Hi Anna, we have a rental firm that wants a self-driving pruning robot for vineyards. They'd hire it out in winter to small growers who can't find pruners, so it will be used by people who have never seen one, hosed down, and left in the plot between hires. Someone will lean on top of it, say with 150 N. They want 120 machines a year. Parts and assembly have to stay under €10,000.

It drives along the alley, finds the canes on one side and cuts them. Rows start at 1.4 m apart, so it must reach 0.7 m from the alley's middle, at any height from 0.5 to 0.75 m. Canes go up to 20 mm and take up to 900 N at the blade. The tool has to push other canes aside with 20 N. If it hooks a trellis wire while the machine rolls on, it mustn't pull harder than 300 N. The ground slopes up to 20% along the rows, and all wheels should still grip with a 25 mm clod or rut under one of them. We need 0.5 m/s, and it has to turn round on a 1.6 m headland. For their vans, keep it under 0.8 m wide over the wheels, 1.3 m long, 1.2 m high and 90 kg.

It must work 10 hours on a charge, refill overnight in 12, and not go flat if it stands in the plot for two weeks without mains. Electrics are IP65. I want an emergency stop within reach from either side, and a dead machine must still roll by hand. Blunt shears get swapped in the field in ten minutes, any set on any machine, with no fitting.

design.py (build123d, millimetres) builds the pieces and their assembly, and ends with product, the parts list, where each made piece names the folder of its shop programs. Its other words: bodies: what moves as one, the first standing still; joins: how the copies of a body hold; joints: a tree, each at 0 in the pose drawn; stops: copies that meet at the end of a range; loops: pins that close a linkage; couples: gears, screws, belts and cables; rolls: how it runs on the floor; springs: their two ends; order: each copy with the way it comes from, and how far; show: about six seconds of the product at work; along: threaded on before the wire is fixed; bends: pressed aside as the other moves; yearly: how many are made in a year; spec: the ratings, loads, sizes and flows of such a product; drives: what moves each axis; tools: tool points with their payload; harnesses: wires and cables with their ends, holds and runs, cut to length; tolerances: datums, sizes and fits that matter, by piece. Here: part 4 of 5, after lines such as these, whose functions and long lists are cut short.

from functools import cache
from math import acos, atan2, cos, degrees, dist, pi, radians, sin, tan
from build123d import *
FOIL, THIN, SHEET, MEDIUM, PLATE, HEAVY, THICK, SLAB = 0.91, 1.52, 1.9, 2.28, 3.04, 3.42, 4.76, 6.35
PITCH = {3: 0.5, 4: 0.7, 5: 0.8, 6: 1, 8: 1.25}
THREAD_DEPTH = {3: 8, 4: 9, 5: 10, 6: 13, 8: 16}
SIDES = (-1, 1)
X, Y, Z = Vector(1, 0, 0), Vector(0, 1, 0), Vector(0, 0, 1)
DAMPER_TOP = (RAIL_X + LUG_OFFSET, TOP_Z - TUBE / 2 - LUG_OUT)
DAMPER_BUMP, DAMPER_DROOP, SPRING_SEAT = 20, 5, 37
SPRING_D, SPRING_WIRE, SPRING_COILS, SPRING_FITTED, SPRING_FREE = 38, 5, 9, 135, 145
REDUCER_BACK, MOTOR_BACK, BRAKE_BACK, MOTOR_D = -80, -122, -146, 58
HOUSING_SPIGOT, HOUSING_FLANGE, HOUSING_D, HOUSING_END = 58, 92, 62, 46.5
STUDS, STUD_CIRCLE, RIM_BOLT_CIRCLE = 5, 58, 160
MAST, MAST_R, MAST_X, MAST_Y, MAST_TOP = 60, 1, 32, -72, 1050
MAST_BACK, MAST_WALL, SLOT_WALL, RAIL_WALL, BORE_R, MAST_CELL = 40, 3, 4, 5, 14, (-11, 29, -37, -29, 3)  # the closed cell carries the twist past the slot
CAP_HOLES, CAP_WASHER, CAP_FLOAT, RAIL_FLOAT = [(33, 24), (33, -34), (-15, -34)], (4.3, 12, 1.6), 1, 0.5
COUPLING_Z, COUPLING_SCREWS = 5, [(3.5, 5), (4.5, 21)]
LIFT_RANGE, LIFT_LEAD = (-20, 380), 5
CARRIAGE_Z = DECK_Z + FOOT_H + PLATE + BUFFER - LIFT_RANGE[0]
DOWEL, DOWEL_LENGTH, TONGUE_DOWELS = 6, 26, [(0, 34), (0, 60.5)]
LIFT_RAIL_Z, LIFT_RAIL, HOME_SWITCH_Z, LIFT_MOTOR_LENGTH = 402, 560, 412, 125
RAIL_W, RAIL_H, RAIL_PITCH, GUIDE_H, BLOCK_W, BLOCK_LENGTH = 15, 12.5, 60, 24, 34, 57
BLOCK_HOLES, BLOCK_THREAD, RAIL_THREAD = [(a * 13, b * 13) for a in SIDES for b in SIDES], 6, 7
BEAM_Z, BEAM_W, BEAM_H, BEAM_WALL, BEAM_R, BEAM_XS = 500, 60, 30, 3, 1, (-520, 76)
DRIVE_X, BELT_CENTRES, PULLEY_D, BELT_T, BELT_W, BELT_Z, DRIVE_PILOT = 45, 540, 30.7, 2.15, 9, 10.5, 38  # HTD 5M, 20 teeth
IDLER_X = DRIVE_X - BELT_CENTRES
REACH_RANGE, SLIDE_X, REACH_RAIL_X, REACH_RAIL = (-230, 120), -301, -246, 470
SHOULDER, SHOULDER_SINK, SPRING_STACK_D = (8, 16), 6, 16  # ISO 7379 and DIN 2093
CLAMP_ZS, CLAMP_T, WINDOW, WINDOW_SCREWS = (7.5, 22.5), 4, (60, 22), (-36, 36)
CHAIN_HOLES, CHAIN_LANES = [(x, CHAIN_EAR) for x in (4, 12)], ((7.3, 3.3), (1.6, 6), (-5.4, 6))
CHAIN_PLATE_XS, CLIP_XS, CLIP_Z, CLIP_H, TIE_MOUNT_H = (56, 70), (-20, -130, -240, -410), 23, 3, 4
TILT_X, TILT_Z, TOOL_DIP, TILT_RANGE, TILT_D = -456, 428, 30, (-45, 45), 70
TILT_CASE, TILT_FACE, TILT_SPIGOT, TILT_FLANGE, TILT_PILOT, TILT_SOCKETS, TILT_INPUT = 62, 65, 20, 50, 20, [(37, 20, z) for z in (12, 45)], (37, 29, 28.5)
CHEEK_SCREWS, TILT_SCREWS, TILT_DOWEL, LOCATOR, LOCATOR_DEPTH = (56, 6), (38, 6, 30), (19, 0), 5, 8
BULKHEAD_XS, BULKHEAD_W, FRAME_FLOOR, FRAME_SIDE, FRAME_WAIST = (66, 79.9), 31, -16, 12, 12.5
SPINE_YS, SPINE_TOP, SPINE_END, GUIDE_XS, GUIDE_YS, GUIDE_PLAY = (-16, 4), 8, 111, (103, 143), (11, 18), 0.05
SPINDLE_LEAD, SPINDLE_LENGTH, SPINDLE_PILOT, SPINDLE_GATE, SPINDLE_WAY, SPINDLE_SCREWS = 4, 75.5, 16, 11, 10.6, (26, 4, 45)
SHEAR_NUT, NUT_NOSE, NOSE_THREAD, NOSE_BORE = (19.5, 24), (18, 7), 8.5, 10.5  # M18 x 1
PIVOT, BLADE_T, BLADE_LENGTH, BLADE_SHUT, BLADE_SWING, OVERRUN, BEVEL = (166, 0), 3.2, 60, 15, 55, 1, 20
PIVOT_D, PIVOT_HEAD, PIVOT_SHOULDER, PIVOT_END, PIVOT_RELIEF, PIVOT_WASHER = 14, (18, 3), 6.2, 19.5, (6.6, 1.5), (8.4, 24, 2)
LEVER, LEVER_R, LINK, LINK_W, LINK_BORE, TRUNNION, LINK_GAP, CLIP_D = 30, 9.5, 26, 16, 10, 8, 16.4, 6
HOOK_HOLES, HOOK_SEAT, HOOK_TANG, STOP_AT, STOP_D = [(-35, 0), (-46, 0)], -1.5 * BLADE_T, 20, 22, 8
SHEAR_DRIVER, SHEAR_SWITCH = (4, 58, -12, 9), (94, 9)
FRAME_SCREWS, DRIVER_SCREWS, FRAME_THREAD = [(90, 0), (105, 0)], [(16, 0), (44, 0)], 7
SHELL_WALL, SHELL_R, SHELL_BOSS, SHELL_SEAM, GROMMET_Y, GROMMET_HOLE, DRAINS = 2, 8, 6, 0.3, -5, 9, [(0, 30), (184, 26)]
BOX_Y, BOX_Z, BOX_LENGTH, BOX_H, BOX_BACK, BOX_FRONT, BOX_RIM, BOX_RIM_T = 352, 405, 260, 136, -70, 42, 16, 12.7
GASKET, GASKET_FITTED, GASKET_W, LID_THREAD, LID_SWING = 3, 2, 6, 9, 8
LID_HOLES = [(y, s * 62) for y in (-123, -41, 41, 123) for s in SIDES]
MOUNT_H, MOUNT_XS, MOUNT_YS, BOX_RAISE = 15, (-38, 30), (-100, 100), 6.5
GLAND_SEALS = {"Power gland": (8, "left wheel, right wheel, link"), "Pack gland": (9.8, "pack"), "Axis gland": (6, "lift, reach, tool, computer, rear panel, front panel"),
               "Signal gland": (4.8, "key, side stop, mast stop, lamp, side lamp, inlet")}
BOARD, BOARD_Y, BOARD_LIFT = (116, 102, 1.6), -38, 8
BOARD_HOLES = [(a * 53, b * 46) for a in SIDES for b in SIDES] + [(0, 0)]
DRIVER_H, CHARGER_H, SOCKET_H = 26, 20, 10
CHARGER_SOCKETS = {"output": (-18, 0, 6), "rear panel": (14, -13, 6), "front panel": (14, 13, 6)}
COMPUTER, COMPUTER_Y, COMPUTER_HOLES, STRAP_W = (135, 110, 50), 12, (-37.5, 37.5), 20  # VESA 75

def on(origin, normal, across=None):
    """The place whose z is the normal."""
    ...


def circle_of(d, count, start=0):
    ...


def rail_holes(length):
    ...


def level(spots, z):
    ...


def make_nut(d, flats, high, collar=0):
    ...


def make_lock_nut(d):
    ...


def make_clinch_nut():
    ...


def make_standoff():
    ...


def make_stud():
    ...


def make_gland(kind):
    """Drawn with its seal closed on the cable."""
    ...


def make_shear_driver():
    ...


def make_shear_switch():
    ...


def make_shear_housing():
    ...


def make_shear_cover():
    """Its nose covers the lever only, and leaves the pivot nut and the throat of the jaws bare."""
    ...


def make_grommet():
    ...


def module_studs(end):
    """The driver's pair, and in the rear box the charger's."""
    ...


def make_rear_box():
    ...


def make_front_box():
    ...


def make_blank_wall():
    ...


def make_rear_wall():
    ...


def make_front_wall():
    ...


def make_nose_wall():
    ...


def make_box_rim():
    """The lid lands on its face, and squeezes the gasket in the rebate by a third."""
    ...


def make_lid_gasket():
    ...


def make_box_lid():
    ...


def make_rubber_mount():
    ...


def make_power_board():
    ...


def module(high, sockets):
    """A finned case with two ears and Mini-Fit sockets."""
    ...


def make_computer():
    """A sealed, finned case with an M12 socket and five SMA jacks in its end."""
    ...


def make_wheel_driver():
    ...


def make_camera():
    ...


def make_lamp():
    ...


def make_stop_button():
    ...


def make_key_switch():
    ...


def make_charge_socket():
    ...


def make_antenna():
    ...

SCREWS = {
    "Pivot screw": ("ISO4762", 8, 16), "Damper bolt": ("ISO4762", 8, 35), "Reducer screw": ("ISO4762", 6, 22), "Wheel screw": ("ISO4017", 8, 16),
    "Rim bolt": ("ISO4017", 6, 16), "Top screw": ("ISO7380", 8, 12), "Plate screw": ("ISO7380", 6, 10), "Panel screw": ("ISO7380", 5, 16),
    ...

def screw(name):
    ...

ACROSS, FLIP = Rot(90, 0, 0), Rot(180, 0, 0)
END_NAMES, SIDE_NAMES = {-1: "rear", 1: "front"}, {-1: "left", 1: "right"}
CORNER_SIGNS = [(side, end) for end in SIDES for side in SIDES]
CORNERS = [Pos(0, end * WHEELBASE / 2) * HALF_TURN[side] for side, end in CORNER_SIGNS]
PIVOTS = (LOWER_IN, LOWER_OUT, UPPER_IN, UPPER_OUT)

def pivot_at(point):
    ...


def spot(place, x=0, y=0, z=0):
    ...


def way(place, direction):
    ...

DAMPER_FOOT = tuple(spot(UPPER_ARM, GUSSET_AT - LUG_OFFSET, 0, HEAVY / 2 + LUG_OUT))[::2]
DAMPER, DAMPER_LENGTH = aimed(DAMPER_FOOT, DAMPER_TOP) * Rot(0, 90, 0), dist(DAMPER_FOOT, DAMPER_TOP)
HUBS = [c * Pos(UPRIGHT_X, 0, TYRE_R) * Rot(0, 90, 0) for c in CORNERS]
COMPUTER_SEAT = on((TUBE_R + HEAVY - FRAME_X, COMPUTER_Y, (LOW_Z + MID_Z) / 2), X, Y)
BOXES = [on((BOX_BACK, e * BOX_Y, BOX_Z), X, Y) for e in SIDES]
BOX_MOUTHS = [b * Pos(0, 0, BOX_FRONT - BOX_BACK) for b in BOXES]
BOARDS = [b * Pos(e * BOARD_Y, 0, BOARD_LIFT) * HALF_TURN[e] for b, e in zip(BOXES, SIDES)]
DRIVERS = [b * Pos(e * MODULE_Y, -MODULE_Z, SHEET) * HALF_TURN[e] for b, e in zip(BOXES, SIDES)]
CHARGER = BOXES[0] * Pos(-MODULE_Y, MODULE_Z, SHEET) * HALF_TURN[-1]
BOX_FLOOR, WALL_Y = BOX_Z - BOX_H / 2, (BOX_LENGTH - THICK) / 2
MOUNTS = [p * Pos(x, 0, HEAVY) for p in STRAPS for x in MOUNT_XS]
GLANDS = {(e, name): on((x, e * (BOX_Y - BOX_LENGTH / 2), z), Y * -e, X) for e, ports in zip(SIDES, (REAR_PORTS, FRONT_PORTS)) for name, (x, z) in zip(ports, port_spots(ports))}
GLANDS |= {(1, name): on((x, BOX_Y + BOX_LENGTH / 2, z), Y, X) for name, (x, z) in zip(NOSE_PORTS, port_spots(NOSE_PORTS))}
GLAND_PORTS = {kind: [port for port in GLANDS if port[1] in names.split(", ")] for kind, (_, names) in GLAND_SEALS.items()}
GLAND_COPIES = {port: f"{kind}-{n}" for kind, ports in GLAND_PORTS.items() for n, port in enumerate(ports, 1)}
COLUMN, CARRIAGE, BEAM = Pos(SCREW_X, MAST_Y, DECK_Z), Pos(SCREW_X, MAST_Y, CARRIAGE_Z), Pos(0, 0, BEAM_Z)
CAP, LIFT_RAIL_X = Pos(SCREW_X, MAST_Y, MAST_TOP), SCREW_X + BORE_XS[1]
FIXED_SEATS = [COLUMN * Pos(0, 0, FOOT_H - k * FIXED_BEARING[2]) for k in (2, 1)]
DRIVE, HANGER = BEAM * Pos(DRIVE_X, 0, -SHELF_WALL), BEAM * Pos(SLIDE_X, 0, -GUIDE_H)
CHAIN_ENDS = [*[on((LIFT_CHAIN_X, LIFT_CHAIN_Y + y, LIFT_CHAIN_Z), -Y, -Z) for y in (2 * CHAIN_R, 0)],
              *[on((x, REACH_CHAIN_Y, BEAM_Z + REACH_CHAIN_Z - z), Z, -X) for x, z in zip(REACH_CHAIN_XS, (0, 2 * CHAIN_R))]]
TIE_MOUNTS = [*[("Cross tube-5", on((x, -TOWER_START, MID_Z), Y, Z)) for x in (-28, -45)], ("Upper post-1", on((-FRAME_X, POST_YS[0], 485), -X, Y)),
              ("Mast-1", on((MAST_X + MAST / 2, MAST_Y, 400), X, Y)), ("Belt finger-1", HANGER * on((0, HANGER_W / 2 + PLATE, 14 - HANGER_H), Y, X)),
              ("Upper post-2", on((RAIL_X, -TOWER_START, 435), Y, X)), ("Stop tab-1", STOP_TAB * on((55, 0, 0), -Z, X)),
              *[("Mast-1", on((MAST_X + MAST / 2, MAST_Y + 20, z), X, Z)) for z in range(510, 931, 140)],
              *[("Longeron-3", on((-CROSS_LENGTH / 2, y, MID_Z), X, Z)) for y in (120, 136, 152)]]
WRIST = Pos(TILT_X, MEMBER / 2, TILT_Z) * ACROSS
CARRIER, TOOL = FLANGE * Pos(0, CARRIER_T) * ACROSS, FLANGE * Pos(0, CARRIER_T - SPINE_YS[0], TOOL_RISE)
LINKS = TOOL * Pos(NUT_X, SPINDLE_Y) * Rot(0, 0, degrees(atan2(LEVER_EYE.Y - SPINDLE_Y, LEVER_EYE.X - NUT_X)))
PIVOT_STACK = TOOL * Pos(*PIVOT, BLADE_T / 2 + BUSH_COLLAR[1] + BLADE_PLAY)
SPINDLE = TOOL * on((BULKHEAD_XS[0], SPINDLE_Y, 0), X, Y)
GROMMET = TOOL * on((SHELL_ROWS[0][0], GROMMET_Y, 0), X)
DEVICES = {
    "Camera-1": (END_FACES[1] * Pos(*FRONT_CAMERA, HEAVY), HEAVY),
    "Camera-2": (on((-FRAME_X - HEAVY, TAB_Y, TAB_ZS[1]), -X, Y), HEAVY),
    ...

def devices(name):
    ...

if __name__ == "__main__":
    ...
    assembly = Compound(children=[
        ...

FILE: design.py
        PIVOT_STACK * Pos(0, 0, PIVOT_WASHER[2]) * make_lock_nut(8),  # Pivot nut-1
        TOOL * make_shear_driver(),  # Shear driver-1
        TOOL * Pos(*SHEAR_SWITCH, SPINE_TOP) * make_shear_switch(),  # Shear sensor-1
        TOOL * Pos(*SHEAR_SWITCH, SPINE_TOP + 6) * screw("Sensor screw"),  # Sensor screw-2
        TOOL * make_shear_housing(),  # Shear housing-1
        TOOL * make_shear_cover(),  # Shear cover-1
        *[TOOL * on((*p, z + s * SHELL_BOSS), Z * s) * screw("Shell screw") for s, z in zip(SIDES, (FRAME_FLOOR, SPINE_TOP)) for p in FRAME_SCREWS + DRIVER_SCREWS],  # Shell screw
        GROMMET * make_grommet(),  # Grommet-1

        BOXES[0] * make_rear_box(),  # Rear box-1
        BOXES[1] * make_front_box(),  # Front box-1
        Pos(0, -BOX_Y - WALL_Y, BOX_Z) * ACROSS * make_blank_wall(),  # Blank wall-1
        Pos(0, WALL_Y - BOX_Y, BOX_Z) * ACROSS * make_rear_wall(),  # Rear wall-1
        Pos(0, BOX_Y - WALL_Y, BOX_Z) * ACROSS * make_front_wall(),  # Front wall-1
        Pos(0, BOX_Y + WALL_Y, BOX_Z) * ACROSS * make_nose_wall(),  # Nose wall-1
        *[m * make_box_rim() for m in BOX_MOUTHS],  # Box rim
        *[m * Pos(0, 0, BOX_RIM_T - GASKET_FITTED) * make_lid_gasket() for m in BOX_MOUTHS],  # Lid gasket
        *[m * Pos(0, 0, BOX_RIM_T) * make_box_lid() for m in BOX_MOUTHS],  # Box lid
        *[m * Pos(*p, BOX_RIM_T + SHEET) * screw("Lid screw") for m in BOX_MOUTHS for p in LID_HOLES],  # Lid screw
        *[m * make_rubber_mount() for m in MOUNTS],  # Rubber mount
        *[m * Pos(0, 0, MOUNT_H + SHEET) * make_clinch_nut() for m in MOUNTS],  # Clinch nut
        *[m * Pos(0, 0, -HEAVY) * FLIP * screw("Mount screw") for m in MOUNTS],  # Mount screw
        *[GLANDS[port] * make_gland("Power gland") for port in GLAND_PORTS["Power gland"]],  # Power gland
        *[GLANDS[port] * make_gland("Pack gland") for port in GLAND_PORTS["Pack gland"]],  # Pack gland
        *[GLANDS[port] * make_gland("Axis gland") for port in GLAND_PORTS["Axis gland"]],  # Axis gland
        *[GLANDS[port] * make_gland("Signal gland") for port in GLAND_PORTS["Signal gland"]],  # Signal gland
        *[b * make_power_board() for b in BOARDS],  # Power board
        *[b * Pos(*p, -BOARD_LIFT) * make_standoff() for b in BOARDS for p in BOARD_HOLES],  # Standoff
        *[b * Pos(*p, BOARD[2]) * screw("Board screw") for b in BOARDS for p in BOARD_HOLES],  # Board screw
        *[d * make_wheel_driver() for d in DRIVERS],  # Wheel driver
        CHARGER * module(CHARGER_H, CHARGER_SOCKETS),  # Solar charger-1
        COMPUTER_SEAT * make_computer(),  # Computer-1
        *[COMPUTER_SEAT * Pos(x, y, -HEAVY) * FLIP * screw("Computer screw") for x in COMPUTER_HOLES for y in COMPUTER_HOLES],  # Computer screw
        *[b * Pos(*p) * make_stud() for b, e in zip(BOXES, SIDES) for p in module_studs(e)],  # Stud
        *[b * Pos(*p, SHEET + 2) * Rot(0, 0, 30) * make_lock_nut(4) for b, e in zip(BOXES, SIDES) for p in module_studs(e)],  # Module nut
        *[p * make_camera() for p in devices("Camera")],  # Camera
        *[p * make_lamp() for p in devices("Lamp")],  # Lamp
        *[p * make_stop_button() for p in devices("Stop button")],  # Stop button
        *[p * make_key_switch() for p in devices("Key switch")],  # Key switch
        *[p * make_charge_socket() for p in devices("Charge socket")],  # Charge socket
        *[p * make_antenna() for p in devices("Antenna")],  # Antenna
        *[p * Pos(0, 0, -t) * FLIP * make_nut(22, 27, 5) for p, t in DEVICES.values()],  # Barrel nut
    ])


# ---- The product

def share(name, k, each=1):
    """The copies of a piece that belong to the k-th of several like groups."""
    return [f"{name}-{k * each + n + 1}" for n in range(each)]


def every(name, count):
    return share(name, 0, count)


def one(name, k=0):
    return f"{name}-{k + 1}"


def ones(names, k=0):
    return [one(name, k) for name in names.split(", ")]


def made(names, material, finish, **more):
    return {name: {"folder": name.lower().replace(" ", "_"), "material": material, "finish": finish, **more} for name in names.split(", ")}


def bought(name, finish, material, grams=None, threads=(), **more):
    return {"bought": name, "finish": finish, "material": material, **({"grams": grams} if grams else {}), **({"threads": threads} if threads else {}), **more}


def threads(points, direction, d, length, male=False, pitch=None):
    return [{"male": male, "d": d, "pitch": pitch or PITCH[d], "from": list(p), "to": list(Vector(p) + direction * length)} for p in points]


INOX, FREE_INOX, ALLOY, PROFILE, FOLDING, STEEL = "stainless steel 304", "stainless steel 303", "aluminium 6061-T6", "aluminium 6063-T6", "aluminium 5052-H32", "steel C45"
BRIGHT, BLACK, ORIGIN = "stainless steel", "black paint", [(0, 0, 0)]
GEARMOTOR = "planetary gearbox 100:1 with flat brushless torque motor 58 x 42, 24 V 125 W, 0.4 Nm at 3000 rpm, with commutating encoder and 1 Nm spring brake with latching hand release, IP65"
LIFT_SERVO = "NEMA 23 servo motor 24 V 60 W with brake, encoder and CAN driver, IP65"
REACH_SERVO = "servo gearmotor 24 V 40 W at 2000 rpm, 10:1 planetary, with brake, encoder and CAN driver, IP65"
TILT_SERVO = "strain wave servo actuator size 14, 100:1, 24 V 30 W, 54 Nm momentary, with crossed roller bearing, brake that slips at 35 Nm, absolute encoder, CAN driver, sensor input and 16 A through sockets, IP65"
SHEAR_SERVO = "brushless motor 30 x 60, 24 V 150 W, with Hall sensors and 32 x 50 planetary spindle gearbox 12:1, stainless ball screw 10 x 4 with wiped nut, IP65"
LIFT_SCREW, DAMPER_UNIT = "ball screw 16 x 5 with compact flange nut, ends machined", f"hydraulic damper {DAMPER_LENGTH + DAMPER_DROOP:.0f} long, 25 stroke, with bushed eyes"
LIFT_GUIDE, REACH_GUIDE = "linear guide EG15, bottom-tapped rail 560, two wiped blocks", "linear guide EG15, rail 470, two wiped blocks"
TYRE = "knobby pneumatic tyre 4.00-8 with inner tube and its TR13 stem, run at 0.8 bar"
IDLER, CHAIN = "idler pulley HTD 5M, 20 teeth, on ball bearings", "openable energy chain 20 x 10, R48, with end brackets"

pieces = {
    **made("Longeron, Top rail, Lower post, Upper post, Cross tube, Panel stay, Lug, Straight lug, Lower end bar, Upper end bar, Box strap, Deck, Side tab, Key tab, Stop tab, Top tab, Nose tab, Anchor block, Tray, Computer strap", INOX, BRIGHT),
    **made("Lower wishbone tube, Upper wishbone tube, Wishbone eye, Gusset, Upright, Tapped strip, Belt finger, Arm bracket, Anchor plate, Backing bar, Idler slide, Link, Stop bracket, Foot cover", INOX, BRIGHT),
    **made("Pivot pin, Stub axle, Spacer, Hub spacer, Seal collar", FREE_INOX, BRIGHT),
    **made("Rear plate, Front plate, Rear box, Front box, Blank wall, Rear wall, Front wall, Nose wall, Box rim, Box lid", FOLDING, BLACK),
    **made("Panel backing, Inner rim, Outer rim, Anchor foot, Window cover", FOLDING, "aluminium"),
    **made("Hub housing, Mast foot, Mast cap, Lift carriage, Tongue, Member insert, Tool carrier", ALLOY, "aluminium"),
    **made("Hanger, Wrist cheek", ALLOY, "black anodised"),
    **made("Mast", ALLOY, "black anodised"),
    **made("Beam", PROFILE, "grey anodised"),
    **made("Shelf, Lower member", PROFILE, "aluminium"),
    **made("Shear frame", "aluminium 7075-T6", "grey anodised"),
    **made("Blade, Hook, Link pin, Crosshead, Pivot bolt", "stainless steel 420", BRIGHT),
    **made("Pivot bush", "phosphor bronze", "phosphor bronze"),
    **made("Coil spring", "spring steel", BLACK),
    **made("Shear housing, Shear cover, Beam cap", "PA12", "black plastic"),
    **made("Lift buffer, Tube plug", "rubber EPDM", "black rubber"),
    **made("Pack pad, Pack cushion, Lid gasket", "foam", "black rubber"),
    **made("Power board", "FR4", "green plastic"),
    **{name: bought("{} M{}x{}".format(*size), BRIGHT, INOX) for name, size in SCREWS.items()},
    **{name: bought(f"ISO10511 M{d}", BRIGHT, INOX) for name, d in (("Damper nut", 8), ("Rim nut", 6), ("Foot nut", 8), ("Module nut", 4))},
    **{f"{name} bearing {ring}": {"bought": f"BEARING {size}"} for name, size in (("Hub", 6005), ("Top", 6000)) for ring in ("inner", "outer")},
    **{f"Thrust bearing {ring}": bought("sealed angular contact ball bearing 7001, 12 x 28 x 8", "steel", "bearing steel 100Cr6") for ring in ("inner", "outer")},
    "Journal nut": {"bought": "ISO4035 M12x1"}, "E-clip": {"bought": f"DIN6799 {CLIP_D}"}, "Dowel": {"bought": f"ISO2338 {DOWEL}x{DOWEL_LENGTH}"},
    "Stud": {"bought": "STUD M4x10"}, **{kind: {"bought": "GLAND M16", "finish": "black plastic"} for kind in GLAND_SEALS},
    "Rivet nut": bought("blind rivet nut M5, countersunk head", BRIGHT, INOX, None, threads(ORIGIN, -Z, 5, 9), set=True),
    "Clinch nut": bought("self-clinching nut M5, closed end", BRIGHT, INOX, None, threads([(0, 0, -0.9)], Z, 5, 7.9)),
    "Standoff": bought("self-clinching standoff M3 x 8, closed end", BRIGHT, INOX, None, threads([(0, 0, BOARD_LIFT)], -Z, 3, 5.5)),
    "Lift rail screw": bought("{} M{}x{}".format(*SCREWS["Lift rail screw"]), "zinc steel", "alloy steel 42CrMo4"),  # class 12.9, zinc flake
    "Member screw": bought("shoulder screw ISO 7379, shoulder {} x {}".format(*SHOULDER), BRIGHT, INOX, None, threads([(0, 0, -SHOULDER[1])], -Z, 6, 11, True)),
    "Disc spring stack": bought("three disc spring washers DIN 2093 16 x 8.2 x 0.9 in series", BRIGHT, "stainless spring steel 301"),
    "Magnet": bought("neodymium disc magnet 5 x 2, epoxy-coated", BLACK, STEEL),
    "Breakaway sensor": bought("flat Hall sensor 24 V, on while it faces its magnet, with lead, IP67", "black plastic", "PBT-GF30", 5),
    "Grease nipple": bought("flush grease nipple DIN 3405 A, thread 6 x 1", BRIGHT, FREE_INOX, None, threads(ORIGIN, -Z, 6, 6, True)),
    "V-ring": bought("V-ring shaft seal VA 16", "black rubber", "rubber NBR"),
    "Rim band": bought("corded rubber rim band for 8 inch rims, 23 wide", "black rubber", "rubber NR"),
    "Carrier dowel": bought(f"hardened dowel pin ISO 8734 {LOCATOR} x 14", BRIGHT, "stainless steel 420"),
    "Stop dowel": bought(f"hardened dowel pin ISO 8734 {STOP_D} x 18", BRIGHT, "stainless steel 420"),
    "Link bush": bought("wrapped bronze plain bush 8 x 10 x 6, PTFE-lined", "phosphor bronze", "phosphor bronze"),
    "Pivot nut": bought("self-locking nut ISO 10512, fine thread 8 x 1", BRIGHT, INOX, None, threads(ORIGIN, Z, 8, 9.2, False, 1)),
    # It shears when a snag pulls the hook along the row with 160 N: the lower member swings on its shoulder screw, and its sensor stops wheels and shears
    "Breakaway screw": bought("nylon button screw M6 x 16", "white plastic", "PA6", None, threads(ORIGIN, -Z, 6, 16, True)),
    "Wheel washer": bought("wedge-locking washer pair 8.7 x 16.6 x 2", BRIGHT, "stainless steel 316"),
    "Thrust washer": bought("hardened and ground thrust washer {} x {} x {}".format(*PIVOT_WASHER), BRIGHT, "stainless steel 420"),
    "Cap washer": bought("heavy washer DIN 7349 {} x {} x {}".format(*CAP_WASHER), BRIGHT, INOX),
    "Slot brush": bought("self-adhesive strip brush 17 wide, nylon bristles", "black plastic", "PA6", flexible=True),
    "Mast plug": bought("rubber blanking plug 8", "black rubber", "rubber EPDM"),
    **{name: bought(f"ISO7089 M{d}", BRIGHT, INOX) for name, d in (("Idler washer", 5), ("Rail washer", 5), ("Top washer", 8))},
    "Circlip": bought("circlip DIN 471 25 x 1.2", "blackened steel", "spring steel", flexible=True),
    "Lip seal": bought("shaft seal DIN 3760 AS 32 x 47 x 7", "black rubber", "rubber NBR"),
    "Hub cap": bought("rubber blanking plug 20", "black rubber", "rubber EPDM"),
    "Bush": bought("flanged polymer plain bush 12 x 14 x 15", "dark grey plastic", "PA6"),
    "Damper body": bought(DAMPER_UNIT, BLACK, ALLOY, 150), "Damper rod": bought(DAMPER_UNIT, "blackened steel", STEEL, 90),
    "Retainer": bought("slotted spring retainer clip 38", BLACK, ALLOY),
    "Tyre": bought(TYRE, "black rubber", "rubber NR", 1800), "Tyre valve": bought(TYRE, "black rubber", "rubber NR"),
    "Wheel reducer": bought(GEARMOTOR, "grey paint", STEEL, 1000), "Reducer output": bought(GEARMOTOR, "steel", STEEL, 600),
    "Wheel stator": bought(GEARMOTOR, "chrome", STEEL, 450), "Wheel rotor": bought(GEARMOTOR, "steel", STEEL, 280),
    "Brake and encoder": bought(GEARMOTOR, BLACK, STEEL, 220),
    "Battery pack": bought("LiFePO4 battery pack 25.6 V 20 Ah with protection board that blocks charging below freezing, thermistor, 30 A fuse and sealed M23 socket, IP65", "black plastic", "ABS", 5000),
    "Solar panel": bought("semi-flexible solar panel 18 V 30 W with junction box and lead", "#7d8db8 plastic", "PET", 650),
    "Ball screw": bought(LIFT_SCREW, "steel", STEEL, 930, threads([(0, 0, 32)], Z, 12, 10, True, 1)), "Ball nut": bought(LIFT_SCREW, "steel", STEEL, 180),
    "Coupling": bought("flexible disc coupling 25 x 26, bores 8 and 10", "aluminium", ALLOY, 30, threads([(-12.5, 0, z) for _, z in COUPLING_SCREWS], X, 4, 7.5)),
    "Lift motor": bought(LIFT_SERVO, BLACK, ALLOY, 950), "Lift rotor": bought(LIFT_SERVO, "steel", STEEL, 250),
    "Lift sensor": bought("inductive proximity sensor M8, 24 V, 2 mm range on all metals, with lead", BRIGHT, INOX, 10, threads(ORIGIN, -Z, 8, MAST_WALL, True, 1)),
    "Reach sensor": bought("flat inductive proximity sensor 24 V, 4 mm range, with lead", "black plastic", "PBT-GF30", 5),
    "Lift rail": bought(LIFT_GUIDE, "chrome", STEEL, 675, threads([(x, 0, 0) for x in rail_holes(LIFT_RAIL)], Z, 5, RAIL_THREAD)),
    "Reach rail": bought(REACH_GUIDE, "chrome", STEEL, 590),
    **{name: bought(unit, "chrome", STEEL, 150, threads(level(BLOCK_HOLES, GUIDE_H), -Z, 4, BLOCK_THREAD)) for name, unit in (("Lift block", LIFT_GUIDE), ("Reach block", REACH_GUIDE))},
    "Reach motor": bought(REACH_SERVO, BLACK, ALLOY, 600), "Reach shaft": bought(REACH_SERVO, "steel", STEEL, 20),
    "Drive pulley": bought("timing pulley HTD 5M, 20 teeth, one flange, bore 8", "aluminium", ALLOY, 30, threads([(10, 0, 3)], -X, 4, 6)),
    "Idler pulley": bought(IDLER, "aluminium", ALLOY, 25), "Idler axle": bought(IDLER, BRIGHT, INOX, 12, threads([(0, 0, BEAM_WALL + THICK)], Z, 5, 17)),
    "Belt": bought("timing belt HTD 1180-5M-9, steel-corded polyurethane", "black rubber", "TPU", 40),
    "Belt clamp": bought("toothed clamp plate HTD 5M", "aluminium", ALLOY, 6, threads([(0, z, -BELT_T) for z in CLAMP_ZS], Z, 3, CLAMP_T + BELT_T)),
    "Bumper": bought("rubber bumper 12 x 16 with M3 stud", "black rubber", "rubber NR", 3, threads(ORIGIN, -Z, 3, 4, True)),
    **{name: bought(CHAIN, "black plastic", "PA6-GF30") for name in ("Lift energy chain", "Reach energy chain", "Chain end")},
    "Tilt motor": bought(TILT_SERVO, BLACK, ALLOY, 680, threads(level(circle_of(*CHEEK_SCREWS), 0), Z, 4, THREAD_DEPTH[4])),
    "Tilt output": bought(TILT_SERVO, "steel", STEEL, 170, threads(level(circle_of(*TILT_SCREWS), 0), Z, 4, 10)),
    "Shear motor": bought(SHEAR_SERVO, "steel", STEEL, 500, threads(level(circle_of(*SPINDLE_SCREWS), 0), -Z, 3, FRAME_THREAD)),
    "Shear spindle": bought(SHEAR_SERVO, BRIGHT, "stainless steel 420", 50),
    "Shear nut": bought(SHEAR_SERVO, BRIGHT, "stainless steel 420", 45, threads(ORIGIN, Z, *NUT_NOSE, True, 1)),
    "Shear driver": bought("potted brushless servo driver 24 V 10 A, 20 A peak, with CAN and home input, IP67", BLACK, ALLOY, 55,
                           threads(level(DRIVER_SCREWS, SPINE_TOP), -Z, 3, FRAME_THREAD) + threads(level(DRIVER_SCREWS, FRAME_FLOOR), Z, 3, FRAME_THREAD)),
    "Shear sensor": bought("miniature inductive proximity sensor 24 V, 4 mm range, with lead, IP67", "black plastic", "PBT-GF30", 3),
    "Cable clip": bought("self-adhesive cable clip 3.3", "black plastic", "PA6"),
    "Tie mount": bought("self-adhesive cable tie mount 16 x 14", "black plastic", "PA6"),
    "Grommet": bought("rubber grommet 6 x 9", "black rubber", "rubber EPDM"),
    "Rubber mount": bought("rubber bobbin mount 15 x 15, M5 male and female", "black rubber", "rubber NR", 7, threads(ORIGIN, Z, 5, 6) + threads([(0, 0, MOUNT_H)], Z, 5, 6, True)),
    "Wheel driver": bought("dual brushless motor driver 24 V 2 x 8 A, 15 A peak, with CAN, encoder inputs, and brake outputs and torque enable on a supply of their own", "aluminium", ALLOY, 180),
    "Solar charger": bought("two-input boost MPPT solar charge controller 29 V 4 A, powered by its panels", "blue paint", ALLOY, 140),
    "Computer": bought("sealed fanless vision computer 24 V 15 W with three coax camera inputs, GNSS receiver, tilt sensor, radio modem and CAN, IP67", BLACK, ALLOY, 950,
                       threads([(x, y, 0) for x in COMPUTER_HOLES for y in COMPUTER_HOLES], Z, 4, THREAD_DEPTH[4])),
    **{name: bought(unit, finish, material, grams, threads(ORIGIN, -Z, 22, 18, True, 1.5)) for name, unit, finish, material, grams in (
        ("Camera", "sealed wide-angle camera 1 W, power over coax, IP67", BLACK, ALLOY, 35), ("Lamp", "LED work lamp 24 V 3 W, IP67", "chrome", ALLOY, 30),
        ("Stop button", "emergency stop button, two NC contacts 24 V 2 A, IP67", "red plastic", "PA6", 35), ("Key switch", "key switch 24 V 1 A, IP65", "chrome", "zinc", 45),
        ("Antenna", "dome antenna for GNSS and mobile radio, two leads, IP67", "white plastic", "ASA", 55),
        ("Charge socket", "two-pole socket 5 A with screw cap, for a 29.6 V 4 A mains charger, IP67", "black plastic", "PA6", 25))},
    "Barrel nut": bought("lock nut M22 x 1.5", "black plastic", "PA6-GF30", None, threads(ORIGIN, Z, 22, 5, False, 1.5)),
}

bodies = {
    "chassis": ["Longeron-1"],
    "lift screw": ones("Ball screw, Seal collar, V-ring, Spacer, Journal nut, Coupling, Lift rotor, Top bearing inner") + every("Thrust bearing inner", 2) + every("Coupling screw", 2),
    "arm": ones("Lift carriage, Ball nut, Tongue, Shelf, Beam, Tapped strip, Reach motor, Idler axle, Idler screw, Idler washer, Idler slide, Jack screw, Window cover, Belt, Reach rail, Reach sensor, Sensor screw, Arm bracket, Anchor plate, Anchor foot, Reach energy chain")
    + [copy for name, count in (("Lift block", 2), ("Carriage screw", 8), ("Flange screw", 4), ("Tongue screw", 6), ("Dowel", 2), ("Beam cap", 2), ("Shelf screw", 2), ("Drive screw", 4),
                                ("Reach rail screw", 8), ("Bumper", 2), ("Cable clip", 4), ("Bracket screw", 2), ("Window screw", 2), ("Anchor plate screw", 2), ("Anchor foot screw", 2)) for copy in every(name, count)]
    + ["Camera-3", "Barrel nut-3", "Chain end-2", "Chain end-3"] + every("Anchor screw", 6)[2:],
    "drive pulley": ones("Reach shaft, Drive pulley, Set screw"),
    "idler": ["Idler pulley-1"],
    "slide": ones("Hanger, Lower member, Backing bar, Breakaway screw, Magnet, Breakaway sensor, Switch screw, Member insert, Tube plug, Belt finger, Belt clamp, Wrist cheek, Tilt motor")
    + ["Chain end-4", "Tie mount-5"] + share("Anchor screw", 3, 2) + every("Hanger screw", 8) + every("Cheek screw", 6) + every("Cheek bolt", 3)
    + [copy for k in range(2) for copy in ones("Reach block, Clamp screw, Finger screw, Member screw, Disc spring stack", k)],
    "tool": ones("Tool carrier, Tilt output, Shear frame, Shear motor, Shear driver, Shear sensor, Hook, Stop dowel, Pivot bolt, Grease nipple, Thrust washer, Pivot nut, Shear housing, Shear cover, Grommet")
    + [copy for name, count in (("Tilt screw", 6), ("Carrier dowel", 3), ("Carrier screw", 4), ("Spindle screw", 4), ("Hook screw", 2), ("Shell screw", 8)) for copy in every(name, count)] + ["Sensor screw-2"],
    "shear spindle": ["Shear spindle-1"],
    "shear nut": ones("Shear nut, Crosshead") + share("E-clip", 0, 2),
    "links": every("Link", 2) + every("Link bush", 4),
    "blade": ones("Blade, Link pin, Pivot bush") + share("E-clip", 1, 2),
}


def joint(name, kind, parent, child, at, axis, **more):
    return {"name": name, "type": kind, "on": parent, "moves": child, "at": list(at), "axis": list(axis), **more}


def put(copies, origin=None, travel=40, **more):
    return {"put": [copies] if isinstance(copies, str) else copies, **({"from": list(origin), "travel": travel} if origin is not None else {}), **more}


def group(name, *steps):
    return {"group": name, "steps": list(steps)}


AHEAD, ASIDE, ABOVE = way(TOOL, X), way(TOOL, Y), way(TOOL, Z)
joints = [
    joint("lift", "slide", "chassis", "arm", (LIFT_RAIL_X - RAIL_H / 2, MAST_Y, CARRIAGE_Z + 60), Z, range=LIFT_RANGE, flexes="Lift energy chain-1"),  # its hinged links roll
    joint("lift screw", "hinge", "chassis", "lift screw", spot(FIXED_SEATS[1]), Z),
    joint("reach", "slide", "arm", "slide", spot(BEAM, SLIDE_X, 0, -RAIL_H / 2), -X, range=REACH_RANGE, flexes="Reach energy chain-1"),  # its hinged links roll
    joint("drive pulley", "hinge", "arm", "drive pulley", spot(DRIVE), Z),
    joint("idler", "hinge", "arm", "idler", spot(BEAM, IDLER_X, 0, BELT_Z), Z),
    joint("tilt", "hinge", "slide", "tool", spot(WRIST, 0, 0, TILT_CASE - 4), Y, range=TILT_RANGE),
    joint("blade", "hinge", "tool", "blade", spot(TOOL, *PIVOT), ABOVE, range=(-OVERRUN, BLADE_SWING + OVERRUN)),
    joint("shear nut", "slide", "tool", "shear nut", spot(LINKS), AHEAD),
    joint("links", "hinge", "shear nut", "links", spot(LINKS), ABOVE),
    joint("shear spindle", "hinge", "tool", "shear spindle", spot(SPINDLE), AHEAD),
]
loops = [{"between": ["links", "blade"], "at": list(spot(LINKS, LINK)), "axis": list(ABOVE)}]
couples = [
    {"follows": "lift screw", "drive": "lift", "ratio": -360 / LIFT_LEAD, "between": ones("Ball screw, Ball nut"), "unit": True},
    {"follows": "drive pulley", "drive": "reach", "ratio": 360 / (20 * 5), "between": ones("Drive pulley, Belt clamp"), "belt": "Belt-1"},  # the clamp is no wheel: it grips one strand
    {"follows": "idler", "drive": "drive pulley", "between": ones("Idler pulley, Drive pulley"), "belt": "Belt-1"},
    {"follows": "shear spindle", "drive": "shear nut", "ratio": -360 / SPINDLE_LEAD, "between": ones("Shear spindle, Shear nut"), "unit": True},
]
stops = [
    {"joint": "lift", "at": LIFT_RANGE[0], "between": ["Lift carriage-1", "Lift buffer-1"]}, {"joint": "lift", "at": LIFT_RANGE[1], "between": ["Flange screw-3", "Lift buffer-3"]},
    {"joint": "reach", "at": REACH_RANGE[0], "between": ["Reach block-2", "Bumper-1"]}, {"joint": "reach", "at": REACH_RANGE[1], "between": ["Reach block-1", "Bumper-2"]},
    {"joint": "blade", "at": -OVERRUN, "between": ones("Blade, Stop dowel")}, {"joint": "blade", "at": BLADE_SWING + OVERRUN, "between": ones("Shear nut, Shear frame")},
]
drives = [
    {"joint": "lift", "by": ones("Lift motor, Lift rotor"), "rated": 200, "peak": 500, "speed": 100, "brake": True},
    {"joint": "reach", "by": ones("Reach motor, Reach shaft"), "rated": 100, "peak": 200, "speed": 200, "brake": True},
    {"joint": "tilt", "by": ones("Tilt motor, Tilt output"), "rated": 7.8, "peak": 28, "speed": 60, "brake": True},
    {"joint": "blade", "by": ones("Shear motor, Shear spindle"), "rated": 60, "peak": 100, "speed": 110},
]
springs = []

# All welds are TIG fillets
SHELLS, WALLS = ones("Rear box, Front box"), (ones("Blank wall, Rear wall"), ones("Front wall, Nose wall"))
BOX_STUDS, BOX_NUTS = [(share(name, 0, 4), share(name, 2, 2)) for name in ("Stud", "Module nut")]
welds = [("Deck-1", "Longeron-3"), ("Deck-1", "Longeron-4"), ("Anchor block-1", "Upper post-6"), ("Key tab-1", "Upper post-2"), ("Side tab-1", "Upper post-5"),
         ("Stop tab-1", "Panel stay-1"), *[(strap, chord) for strap in every("Computer strap", 2) for chord in ("Longeron-1", "Longeron-3")],
         ("Top tab-1", "Cross tube-11"), ("Nose tab-1", "Upper post-7"), ("Nose tab-1", "Upper post-8")]
for station in range(4):
    for side in range(2):
        chords = (one("Longeron", side), one("Longeron", side + 2), one("Top rail", station // 2 * 2 + side))
        welds += [(one("Cross tube", 4 * k + station), chord) for k, chord in enumerate(chords)]
        welds += [(one(post, 2 * station + side), chord) for k, post in enumerate(("Lower post", "Upper post")) for chord in chords[k:k + 2]]
presses = [("Mast plug-1", "Mast-1"), ("Top bearing inner-1", "Ball screw-1"), ("Link pin-1", "Blade-1"), ("Tube plug-1", "Lower member-1"), ("Carrier dowel-1", "Tool carrier-1")]
presses += [(pin, "Shear frame-1") for pin in ("Pivot bolt-1", "Stop dowel-1", "Carrier dowel-2", "Carrier dowel-3")] + [(one("Link bush", k), one("Link", k // 2)) for k in range(4)]
presses += [(dowel, "Lift carriage-1") for dowel in every("Dowel", 2)] + [("Pivot bush-1", "Blade-1"), ("V-ring-1", "Seal collar-1")]
snaps = [(cap, "Beam-1") for cap in every("Beam cap", 2)]
glues = [("Magnet-1", "Lower member-1"), ("Pack pad-1", "Rear plate-1"), ("Pack pad-2", "Front plate-1")]
glues += [(pad, seat) for k, seat in enumerate(ones("Foot cover, Mast cap")) for pad in share("Lift buffer", k, 2)]
glues += [(clip, "Beam-1") for clip in every("Cable clip", 4)] + [(one("Tie mount", k), host) for k, (host, _) in enumerate(TIE_MOUNTS)]
crimps = [(nut, one("Panel stay", k // 2)) for k, nut in enumerate(every("Rivet nut", 12))]
clamps = [ones("Retainer, Damper rod", k) for k in range(4)]  # the spring keeps the slotted seat in its groove
rests = [ones("Battery pack, Tray", k) for k in range(2)]  # foam also presses each pack down and against the tray's end
for k in range(2):
    welds += [(a, b) for a in share("Panel stay", k, 3) + share("Upper end bar", k) for b in share("Top rail", k, 2)]
    welds += [(one("Lower end bar", k), b) for b in share("Longeron", 0, 2)] + [(one("Tray", k), b) for b in share("Cross tube", k, 2)]
    welds += [(a, b) for a in share("Box strap", k, 2) for b in share("Longeron", 1, 2)]
    welds += [(wall, b) for wall in WALLS[k] for b in (SHELLS[k], one("Box rim", k))] + [(SHELLS[k], one("Box rim", k))]
    presses += [(a, SHELLS[k]) for a in share("Clinch nut", k, 4) + share("Standoff", k, 5) + BOX_STUDS[k]]  # clinched: the sheet flows into an undercut
    glues += [ones("Lid gasket, Box rim", k), (one("Slot brush", k), "Mast-1"), *zip(share("Pack cushion", k, 2), share("Box strap", k, 2))]

order = [
    put(share("Longeron", 0, 2)), put(share("Cross tube", 0, 4), Z), put(every("Lower post", 8), Z), put(every("Tray", 2), Z, 200),
    put(share("Longeron", 1, 2), Z), put(share("Cross tube", 1, 4), Z), put(every("Box strap", 4), Z), put("Deck-1", Z),
    put(every("Upper post", 8), Z), put(every("Top rail", 4), Z), put(share("Cross tube", 2, 4), Z),
    *[put(share("Straight lug", k, 2) + share("Lug", k, 4), X * side) for k, (side, _) in enumerate(CORNER_SIGNS)],
    *[put(ones("Lower end bar, Upper end bar", k), Y * e) for k, e in enumerate(SIDES)],
    put("Key tab-1", X), put("Side tab-1", -X), put(["Top tab-1"] + every("Panel stay", 6), Z), put("Stop tab-1", Y), put(every("Computer strap", 2), -X), put("Nose tab-1", Y), put("Anchor block-1", -Y),
]
for k, end in enumerate(SIDES):
    name = f"{END_NAMES[end]} box"
    box = group(name, put(SHELLS[k]), put(WALLS[k], X, 130), put(one("Box rim", k), X), put(share("Clinch nut", k, 4), path=[[0, 0, 20], [130, 0, 0]]), put(share("Standoff", k, 5) + BOX_STUDS[k], -X),
                put(one("Wheel driver", k), path=[[12, 0, 0], [0, 0, 10], [130, 0, 0]]),
                *([put("Solar charger-1", path=[[40, 0, 0], [0, 0, -10], [100, 0, 0]])] if end < 0 else []), put(BOX_NUTS[k], X, 20),
                put(one("Power board", k), X, 140), put(share("Board screw", k, 5), X, 20))
    # The bare box slides in under the damper lugs, and is raised between them while its mounts are screwed in from below
    inside, mounts = [copy for step in box["steps"] for copy in step["put"]], share("Rubber mount", k, 4)
    order += [box, put("@" + name, path=[[0, 0, 2], [200, 0, 0]]),
              *[put(mounts[n:n + 2], path=[[0, -s * 30, 0], [0, 0, -60]], aside=dict.fromkeys(inside + mounts[:n], [0, 0, BOX_RAISE])) for n, s in zip((0, 2), SIDES)],
              put(share("Mount screw", k, 4), -Z, 20)]
order += [put([GLAND_COPIES[port] for port, place in GLANDS.items() if way(place, Z).dot(Y * e) > 0], Y * e, 90) for e in SIDES]
order += [put("Computer-1", path=[[22, 0, 0], [0, 0, -170]]), put(every("Computer screw", 4), -X)]

strut_steps, wheel_steps = [], []

for k, ((side, end), corner, hub) in enumerate(zip(CORNER_SIGNS, CORNERS, HUBS)):
    c, out, along, up = f"{END_NAMES[end]} {SIDE_NAMES[side]}", X * side, Y * side, way(corner * DAMPER, Z)
    eyes, pins, bushes, pin_screws = share("Wishbone eye", k, 4), share("Pivot pin", k, 4), share("Bush", k, 8), share("Pivot screw", k, 8)
    lower_tubes, upper_tubes = share("Lower wishbone tube", k, 2), share("Upper wishbone tube", k, 2)
    lugs, horns = share("Straight lug", k, 2) + share("Lug", k, 4), share("Lug", 8 + k, 2)
    outers, inners, bolts, nuts = [share(name, k, 2) for name in ("Hub bearing outer", "Hub bearing inner", "Damper bolt", "Damper nut")]
    gusset, housing, axle, rod, cylinder = ones("Gusset, Hub housing, Stub axle, Damper rod, Damper body", k)
    lower_in, lower_out, upper_in, upper_out, top, foot = [spot(corner * pivot_at(p)) for p in (*PIVOTS, DAMPER_TOP, DAMPER_FOOT)]
    bodies |= {
        f"{c} lower wishbone": lower_tubes + eyes[:2] + bushes[:4],
        f"{c} upper wishbone": upper_tubes + eyes[2:] + bushes[4:] + horns + [gusset, bolts[1], nuts[1]],
        f"{c} upright": ones("Upright, Hub housing, Lip seal, Wheel reducer, Wheel stator, Brake and encoder", k) + outers + share("Reducer screw", k, 4) + pins[1::2] + pin_screws[2:4] + pin_screws[6:],
        f"{c} wheel": ones("Stub axle, Hub spacer, Circlip, Hub cap, Reducer output, Inner rim, Outer rim, Rim band, Tyre, Tyre valve", k) + inners
        + [copy for name in ("Rim bolt", "Rim nut", "Wheel washer", "Wheel screw") for copy in share(name, k, STUDS)],
        f"{c} rotor": [one("Wheel rotor", k)],
        f"{c} damper": [cylinder],
        f"{c} damper rod": [rod, one("Retainer", k)],
    }
    joints += [
        joint(f"{c} damper", "hinge", "chassis", f"{c} damper", top, along),
        joint(f"{c} travel", "slide", f"{c} damper", f"{c} damper rod", spot(corner * DAMPER, 0, 0, 110), up, range=(-DAMPER_DROOP, DAMPER_BUMP)),
        joint(f"{c} lower wishbone", "hinge", "chassis", f"{c} lower wishbone", lower_in, along),
        joint(f"{c} upper wishbone", "hinge", "chassis", f"{c} upper wishbone", upper_in, along),
        joint(f"{c} upright", "hinge", f"{c} lower wishbone", f"{c} upright", lower_out, along),
        joint(f"{c} wheel", "hinge", f"{c} upright", f"{c} wheel", spot(hub, 0, 0, HOUSING_END / 2), X),
        joint(f"{c} rotor", "hinge", f"{c} upright", f"{c} rotor", spot(hub, 0, 0, REDUCER_BACK), X),
    ]
    loops += [{"between": [f"{c} upper wishbone", f"{c} {other}"], "at": list(at), "axis": list(along)} for other, at in (("upright", upper_out), ("damper rod", foot))]
    couples.append({"follows": f"{c} rotor", "drive": f"{c} wheel", "ratio": 100, "between": ones("Wheel rotor, Reducer output", k), "unit": True})
    stops += [{"joint": f"{c} travel", "at": at, "between": [rod, cylinder]} for at in (-DAMPER_DROOP, DAMPER_BUMP)]
    springs.append({"copy": one("Coil spring", k), "from": [f"{c} damper rod", list(foot + up * SPRING_SEAT)], "to": [f"{c} damper", list(foot + up * (SPRING_SEAT + SPRING_FITTED))]})
    drives.append({"joint": f"{c} wheel", "by": ones("Wheel stator, Wheel rotor", k), "rated": 30, "peak": 50, "speed": 180, "brake": True})
    welds += [(lug, chord) for n, chord in enumerate((one("Longeron", k % 2), one("Longeron", k % 2 + 2), one("Top rail", k))) for lug in lugs[2 * n:2 * n + 2]]
    welds += [(a, b) for a in lower_tubes for b in eyes[:2]] + [(a, b) for a in upper_tubes for b in eyes[2:] + [gusset]] + [(a, gusset) for a in horns]
    presses += [(bush, eyes[n // 2]) for n, bush in enumerate(bushes)] + [(a, housing) for a in outers[1:] + share("Lip seal", k)] + [(a, axle) for a in inners + share("Hub cap", k)]
    presses += [ones(pair, k) for pair in ("Tyre valve, Inner rim", "Rim band, Inner rim", "Tyre, Inner rim", "Tyre, Outer rim")]  # the air in the tube holds its stem, the band and the beads
    order += [
        group(f"{c} lower", put(lower_tubes), put(eyes[:2], along, 100), put(bushes[0:4:2], -along), put(bushes[1:4:2], along), put(pins[:2], along, 100)),
        group(f"{c} upper", put(upper_tubes), put(eyes[2:], along, 100), put(gusset, Z), put(horns, Z), put(bushes[4::2], -along), put(bushes[5::2], along), put(pins[2:], along, 100)),
        group(f"{c} hub", put(housing), put([outers[1], inners[1]], out), put(one("Lip seal", k), out), put(one("Hub spacer", k), -out), put([outers[0], inners[0]], -out), put(axle, out, 60), put(one("Circlip", k), -out),
              put(one("Upright", k), -out), put(ones("Wheel reducer, Reducer output, Wheel stator, Wheel rotor, Brake and encoder", k), -out, 80), put(share("Reducer screw", k, 4), -out),
              put(one("Hub cap", k), out)),
        group(f"{c} strut", put([cylinder, rod]), put(one("Coil spring", k), -up, 200), put(one("Retainer", k), -along)),
        group(f"{c} tyre", put(one("Inner rim", k)), put(ones("Tyre, Tyre valve", k), out, 120), put(one("Rim band", k), out), put(one("Outer rim", k), out),
              put(share("Rim bolt", k, STUDS), out), put(share("Rim nut", k, STUDS), -out)),
        put(f"@{c} lower", out), put(f"@{c} upper", out), put(f"@{c} hub", out, 200), put(pin_screws[0::2], -along, 20), put(pin_screws[1::2], along, 20),
    ]
    strut_steps += [put(f"@{c} strut", out, 120), put(bolts, along), put(nuts, -along, 20)]
    wheel_steps += [put(f"@{c} tyre", out, 120), *[put(share(name, k, STUDS), out) for name in ("Wheel washer", "Wheel screw")]]

order += [
    group("carriage", put("Lift carriage-1"), put(ones("Ball screw, Ball nut"), Z, 260), put(every("Flange screw", 4), Z), put(["Lift rail-1"] + every("Lift block", 2), X),
          put(every("Carriage screw", 8), -X), put(ones("Top bearing outer, Top bearing inner"), Z)),
    group("lift drive", put(ones("Lift motor, Lift rotor")), put("Coupling-1", Z), put("Coupling screw-1", -X)),
    group("cap", put("Mast cap-1"), put(share("Lift buffer", 1, 2), -Z)),
    group("mast", put("Mast foot-1"), *[put(ones("Thrust bearing outer, Thrust bearing inner", k), Z) for k in range(2)], put("Foot cover-1", Z), put(every("Cover screw", 4), Z),
          put(share("Lift buffer", 0, 2), Z), put("Seal collar-1", Z), put("V-ring-1", Z), put("@carriage", Z, 70), put("Spacer-1", -Z, 60), put("Journal nut-1", -Z, 60), put("@lift drive", -Z), put("Coupling screw-2", -X, 90),
          put(every("Lift motor screw", 4), -Z), put("Mast-1", Z, 680), put(share("Mast screw", 0, 4), X), put(share("Mast screw", 1, 4), Y), put(every("Rail washer", 9), X), put(every("Lift rail screw", 9), X),
          put("@cap", Z), put(every("Cap washer", 3), Z), put(every("Cap screw", 3), Z), *[put(brush, Y) for brush in every("Slot brush", 2)], put(ones("Lift sensor, Mast plug"), -X),
          put(every("Dowel", 2), Y), put("Tongue-1", Y), put("Shelf-1", Y), put(every("Tongue screw", 6), Y)),
    put("@mast", Z, 150), put(every("Foot bolt", 4), Z), put(every("Foot nut", 4), path=[[0, 0, -30], [160, 0, 0]]),
    group("member", put("Lower member-1"), put("Magnet-1", Z), put("Backing bar-1", X, 100), put("Tube plug-1", X)),
    group("belt", put(ones("Idler axle, Idler pulley")), put("Belt-1", in_place="wound"), put("Belt clamp-1", path=[[0, -6, 0], [0, 0, 30]])),
    group("beam", put("Beam-1"), put("Tapped strip-1", X, 560), put("Reach rail-1", -Z), put(every("Reach rail screw", 8), -Z), put("Reach block-2", -X, 260), put("Reach block-1", -X, 200),
          put(every("Bumper", 2), -Z), put("Reach sensor-1", -Z), put("Sensor screw-1", -Z), put("Hanger-1", -Z), put(every("Hanger screw", 8), -Z),
          put("@belt", -X, 600), put("Idler slide-1", -X), put("Idler washer-1", -Z), put("Idler screw-1", -Z), put("Belt finger-1", -Z, 70),
          put(every("Finger screw", 2), Y), put(every("Clamp screw", 2), Y), put("Window cover-1", Y), put(every("Window screw", 2), Y),
          put("@member", -Z), put(every("Disc spring stack", 2), -Z), put(every("Member screw", 2) + ["Breakaway screw-1"], -Z, 50), put("Breakaway sensor-1", -Y), put("Switch screw-1", -Y),
          put("Arm bracket-1", Y), put(every("Bracket screw", 2) + every("Cable clip", 4), Y)),
    put("@beam", Z), put(every("Shelf screw", 2), -Z, 25),
    group("reach drive", put(ones("Reach motor, Reach shaft")), put("Drive pulley-1", Z), put("Set screw-1", X)),
    put("@reach drive", path=[[0, 0, -30], [100, 0, 0]]), *[put(share("Drive screw", k, 2), path=[[0, 0, -22], [s * 120, 0, 0]]) for k, s in enumerate(SIDES)],
    *[put(one("Beam cap", k), X * s) for k, s in enumerate(SIDES)], put("Jack screw-1", -X),
    put("Anchor plate-1", Y), put(every("Anchor plate screw", 2), Y), put("Anchor foot-1", -X, 180), put(every("Anchor foot screw", 2), Z), put("Stop bracket-1", Y), put(every("Stop screw", 2), Y),
    put(["Lift energy chain-1"] + share("Chain end", 0, 2), -X, 30), put(share("Anchor screw", 0, 2), -Y, 25), put(share("Anchor screw", 1, 2), Y, 25),
    group("carrier", put("Tool carrier-1"), put("Carrier dowel-1", Y)),
    group("wrist", put(ones("Tilt motor, Tilt output")), put("Wrist cheek-1", Y), put(every("Cheek screw", 6), Y), put("@carrier", -Y), put(every("Tilt screw", 6), -Y)),
    put("Member insert-1", -X, 80), put("@wrist", -X, 150), put(every("Cheek bolt", 3), Y, 30),
    put(["Reach energy chain-1"] + share("Chain end", 1, 2), Y), put(share("Anchor screw", 1, 4), Z, 25),
    group("lever", put("Blade-1"), put(ones("Link pin, Pivot bush"), ABOVE)),
    *[group(f"link {k + 1}", put(one("Link", k)), put(share("Link bush", k, 2), ABOVE)) for k in range(2)],
    group("spindle drive", put(ones("Shear motor, Shear spindle, Shear nut")), put("Crosshead-1", AHEAD)),
    group("housing", put("Shear housing-1"), put("Shear driver-1", ABOVE), put(share("Shell screw", 1, 2), -ABOVE), put("Grommet-1", ABOVE)),
    group("shears", put("Shear frame-1"), put(ones("Pivot bolt, Stop dowel"), -ABOVE), put("Grease nipple-1", -ABOVE), put(every("Carrier dowel", 3)[1:], -ASIDE), put("Hook-1", ABOVE), put(every("Hook screw", 2), ABOVE),
          put("@spindle drive", path=[list(AHEAD * -3), list(ABOVE * 50)]), put(every("Spindle screw", 4), AHEAD, 22), put("Shear sensor-1", ABOVE), put("Sensor screw-2", ABOVE),
          put("@lever", ABOVE), put("Thrust washer-1", ABOVE), put("Pivot nut-1", ABOVE), put("@link 1", -ABOVE), put("@link 2", ABOVE), put(every("E-clip", 4), ASIDE, 15),
          put("@housing", -ABOVE, 60), put(share("Shell screw", 0, 2), -ABOVE), put("Shear cover-1", ABOVE), put(share("Shell screw", 1, 4), ABOVE)),
    put("@shears", ASIDE), put(every("Carrier screw", 4), -ASIDE, 25),
]
for k, (device, (place, _)) in enumerate(DEVICES.items()):
    out, nut = way(place, Z), one("Barrel nut", k)
    order += [put(device, out), put(nut, path=[[0, -32, 0], [120, 0, 0]]) if out == Y else put(nut, -out, 20)]

order += [
    *[put(one("Tie mount", k), way(place, Z), 15) for k, (_, place) in enumerate(TIE_MOUNTS)],
    put(every("Rivet nut", 12), Z), put(every("Panel backing", 2), Z), put(every("Solar panel", 2), Z), put(every("Panel screw", 12), Z),
    put(every("Pack cushion", 4), -Z), *[put(one("Battery pack", k), Y * e, 380) for k, e in enumerate(SIDES)],
    group("rear plate", put("Rear plate-1"), put("Pack pad-1", Y)),
    group("front plate", put("Front plate-1"), put("Pack pad-2", -Y)),
    *[step for k, e in enumerate(SIDES) for step in (put(f"@{END_NAMES[e]} plate", Y * e), put(one("Top washer", k), Y * e), put(share("Top screw", k) + share("Plate screw", k, 2), Y * e))],
    put(every("Lid gasket", 2), X, 300),
    *strut_steps,
]

# Each lid slides in behind its damper, so fuses and boards are reached with the wheels on
for k, end in enumerate(SIDES):
    swing = {"at": list(spot(BOX_MOUTHS[k], -end * BOX_LENGTH / 2, 0, BOX_RIM_T)), "axis": list(Z), "angle": -end * LID_SWING}
    order += [put(one("Box lid", k), (Y * end).rotate(Axis.Z, swing["angle"]), 340, turn=swing),
              put(share("Lid screw", k, 8), X, 300)]
order += wheel_steps

# ---- Wiring
# Rails of each box: +24V from its own 25.6 V 20 Ah pack (25 A fuse, 4 mm2; 22 A in front with every motor at its rated watts); +DRIVE behind two 30 A relays
# in series, for the dual brushless wheel driver (2 x 6.5 A, 2 x 11 A peak, with encoders); +BRAKE (3 A fuse) behind two 2 A relays in series, for the wheels'
# brakes (2 x 0.3 A) and torque enable, which the motors cannot feed; +AXIS (7.5 A fuse) for the lift (2.5 A) or the reach (1.7 A);
# +TOOL (10 A fuse) for the tilt (1.2 A) and the shears (7.4 A, 12.3 A peak), which cut only while the wheels stand; +KEY (1 A) for coils, lamps and 3.3 V;
# +AUX (5 A) for the computer, on a plug of its own kind; it sleeps while the key is off and wakes on CAN. Each box feeds +AUX through a Schottky diode,
# and the link joins the two, so that the pack with the higher voltage carries the computer. Its return runs against the mains charger's in the link's GND.
# +SOLAR (29 V; 4 A from the charge socket and 2 A from the solar charger) charges each pack through a 20 A Schottky diode and a 10 A fuse.
# The stop has two channels through both buttons: STOP_A breaks the plus of one relay of each pair, STOP_B the minus of the other. Either cuts all drives and
# the brakes' current; a short between them blows the 1 A fuse. A remote stop, the loss of the radio link or the breakaway sensor drops the relays through CAN.
# Lift, reach and tilt carry their own drivers, brakes and encoders; the shears' driver lies beside their motor. The home and breakaway sensors hang on their
# drivers' limited outputs, the shears on the tilt actuator's through socket; cameras and aerial are fed through their coax.

PINOUTS = {
    "pack": ["GND", "+PACK"],
    "driver": ["+DRIVE", "+DRIVE", "CANH", "+BRAKE", "GND", "GND", "CANL", "GND"],
    "axis": ["+AXIS", "CANH", "GND", "CANL"],
    "tool": ["+TOOL", "CANH", "GND", "CANL"],
    "inlet": ["+INLET", "GND"],
    "aux": ["+AUX", "CANH", "GND", "CANL"],
    "solar": ["+SOLAR", "GND"],
    "link": ["+SOLAR", "STOP_B", "STOP_A", "GND", "+KEY", "CANH", "CANL", "+AUX"],
    "side stop": ["+KEY", "GND", "HALF_A", "HALF_B"],
    "mast stop": ["HALF_A", "HALF_B", "STOP_A", "STOP_B"],
    "lamp": ["+KEY", "LAMP_LOW"],
    "key": ["+FUSED", "+KEY"],
}

# Free lengths from each end or hold to the next
CUTS = {
    "Rear pack": (107, 170), "Rear driver": (70,), "Rear left wheel": (280, 290), "Rear right wheel": (270, 305), "Front pack": (107, 170), "Front driver": (75,),
    "Front left wheel": (275, 305), "Front right wheel": (270, 305), "Charger": (115,), "Computer": (190, 150, 150), "Link": (160, 260, 220, 155), "Key": (145, 79),
    "Side stop": (190, 60, 190, 103), "Mast stop": (175, 215, 141, 141, 141, 115), "Inlet": (180, 58), "Front lamp": (190, 58), "Side lamp": (81, 79),
    "Front camera": (115, 295, 161, 130), "Side camera": (135, 130), "Aerial": (80, 210), "Radio": (100, 210), "Rear panel": (265, 115, 110),
    "Front panel": (270, 160, 140, 105, 165, 140), "Lift": (140, 87, 150), "Lift home": (135, 175), "Reach": (145, 110, 583, 190), "Reach home": (75,),
    "Tool": (170, 94, 583, 105, 607, 120, 80), "Shears": (315, 53), "Breakaway": (115,), "Arm camera": (60, 245, 583, 170, 111, 111, 171, 80), "Shear motor": (35,),
    "Shear home": (27,),
}


def unit(copy, by, at, out, **more):
    return {"on": copy, "by": by, "at": list(at), "out": list(out), **more}


def lead(copy, angled=0, aside=0, by="lead"):
    """From a device's back, or from its side: toward -y or +y of its own place."""
    place = DEVICES[copy][0] * (on((0, 11 * angled, -15), Y * angled) if angled else on((aside, 0, -18), -Z))
    return unit(copy, by, spot(place), way(place, Z))


def socket(copy, place, high, where, by):
    return unit(copy, by, spot(place, *where[:2], high + SOCKET_H), X, row=list(Z), fitted_in_place=True, keyed="labelled")


def header(k, ref, **more):
    return {"board": one("Power board", k), "ref": ref, "fitted_in_place": True, "keyed": "labelled", **more}


def gland(end, name):
    place = GLANDS[end, name]
    return {"by": GLAND_COPIES[end, name], "at": list(spot(place, 0, 0, 15)), "along": list(way(place, Z))}


def anchor(k, lane):
    return {"by": one("Chain end", k), "at": list(spot(CHAIN_ENDS[k], 4, CHAIN_LANES[lane][0])), "along": list(way(CHAIN_ENDS[k], X))}


def tie(copy, at, along):
    return {"tie": copy, "at": list(at), "along": list(along)}


def mounted(k, d, aside=0):
    place = TIE_MOUNTS[k][1]
    return tie(one("Tie mount", k), spot(place, 0, aside * d / 2, TIE_MOUNT_H + d / 2), way(place, X))


def cable(kind, d, nets=(), colours="", amps=()):
    cores = [[net, str(n), str(n), colour, load] for n, (net, colour, load) in enumerate(zip(nets, colours.split(", "), amps), 1)]
    return {"cables": [{"kind": kind, "d": d, "from": "a", "to": "b", **({"cores": cores} if cores else {"amps": 0.1})}]}


def wires(*rows):
    return {"wires": [[net, f"a.{n}", f"b.{n}", size, load] for n, (net, size, load) in enumerate(rows, 1)]}


def harness(name, conductors, *stations, after="Top screw-2", **run):
    """One run from end to end, by way of holds and of the points where the fitter leads it."""
    fixed = [s for s in stations if isinstance(s, dict)]
    names = ["a", *[f"hold {n}" for n in range(1, len(fixed) - 1)], "b"]
    lengths, runs = CUTS[name], []
    for n, (start, stop) in enumerate(zip(fixed, fixed[1:])):
        points = [list(p) for p in stations[stations.index(start) + 1:stations.index(stop)]]
        chain = {"chain": True} if start.get("by") in ("Chain end-1", "Chain end-3") else {}
        runs.append({"via": [names[n], lengths[n], *points, names[n + 1]], **chain, **run})
    return {"name": name, "after": after, "ends": {"a": fixed[0], "b": fixed[-1]}, "holds": dict(zip(names[1:], fixed[1:-1])), "runs": runs, **conductors}


def axis_cable(amps):
    return cable("4x0.34 twisted-pair robot cable", 6, PINOUTS["axis"], "brown 0.75 mm2, white, blue 0.75 mm2, black", (amps, 0.05, amps, 0.05))


CAN_HIGH, CAN_LOW = ("CANH", "AWG22 yellow", 0.05), ("CANL", "AWG22 green", 0.05)
COAX = cable("coax", 3.3)
SENSOR_CABLE = cable("3x0.14 cable", 3, ("+SENSOR", "HOME", "GND"), "brown, black, blue", (0.02, 0.01, 0.02))
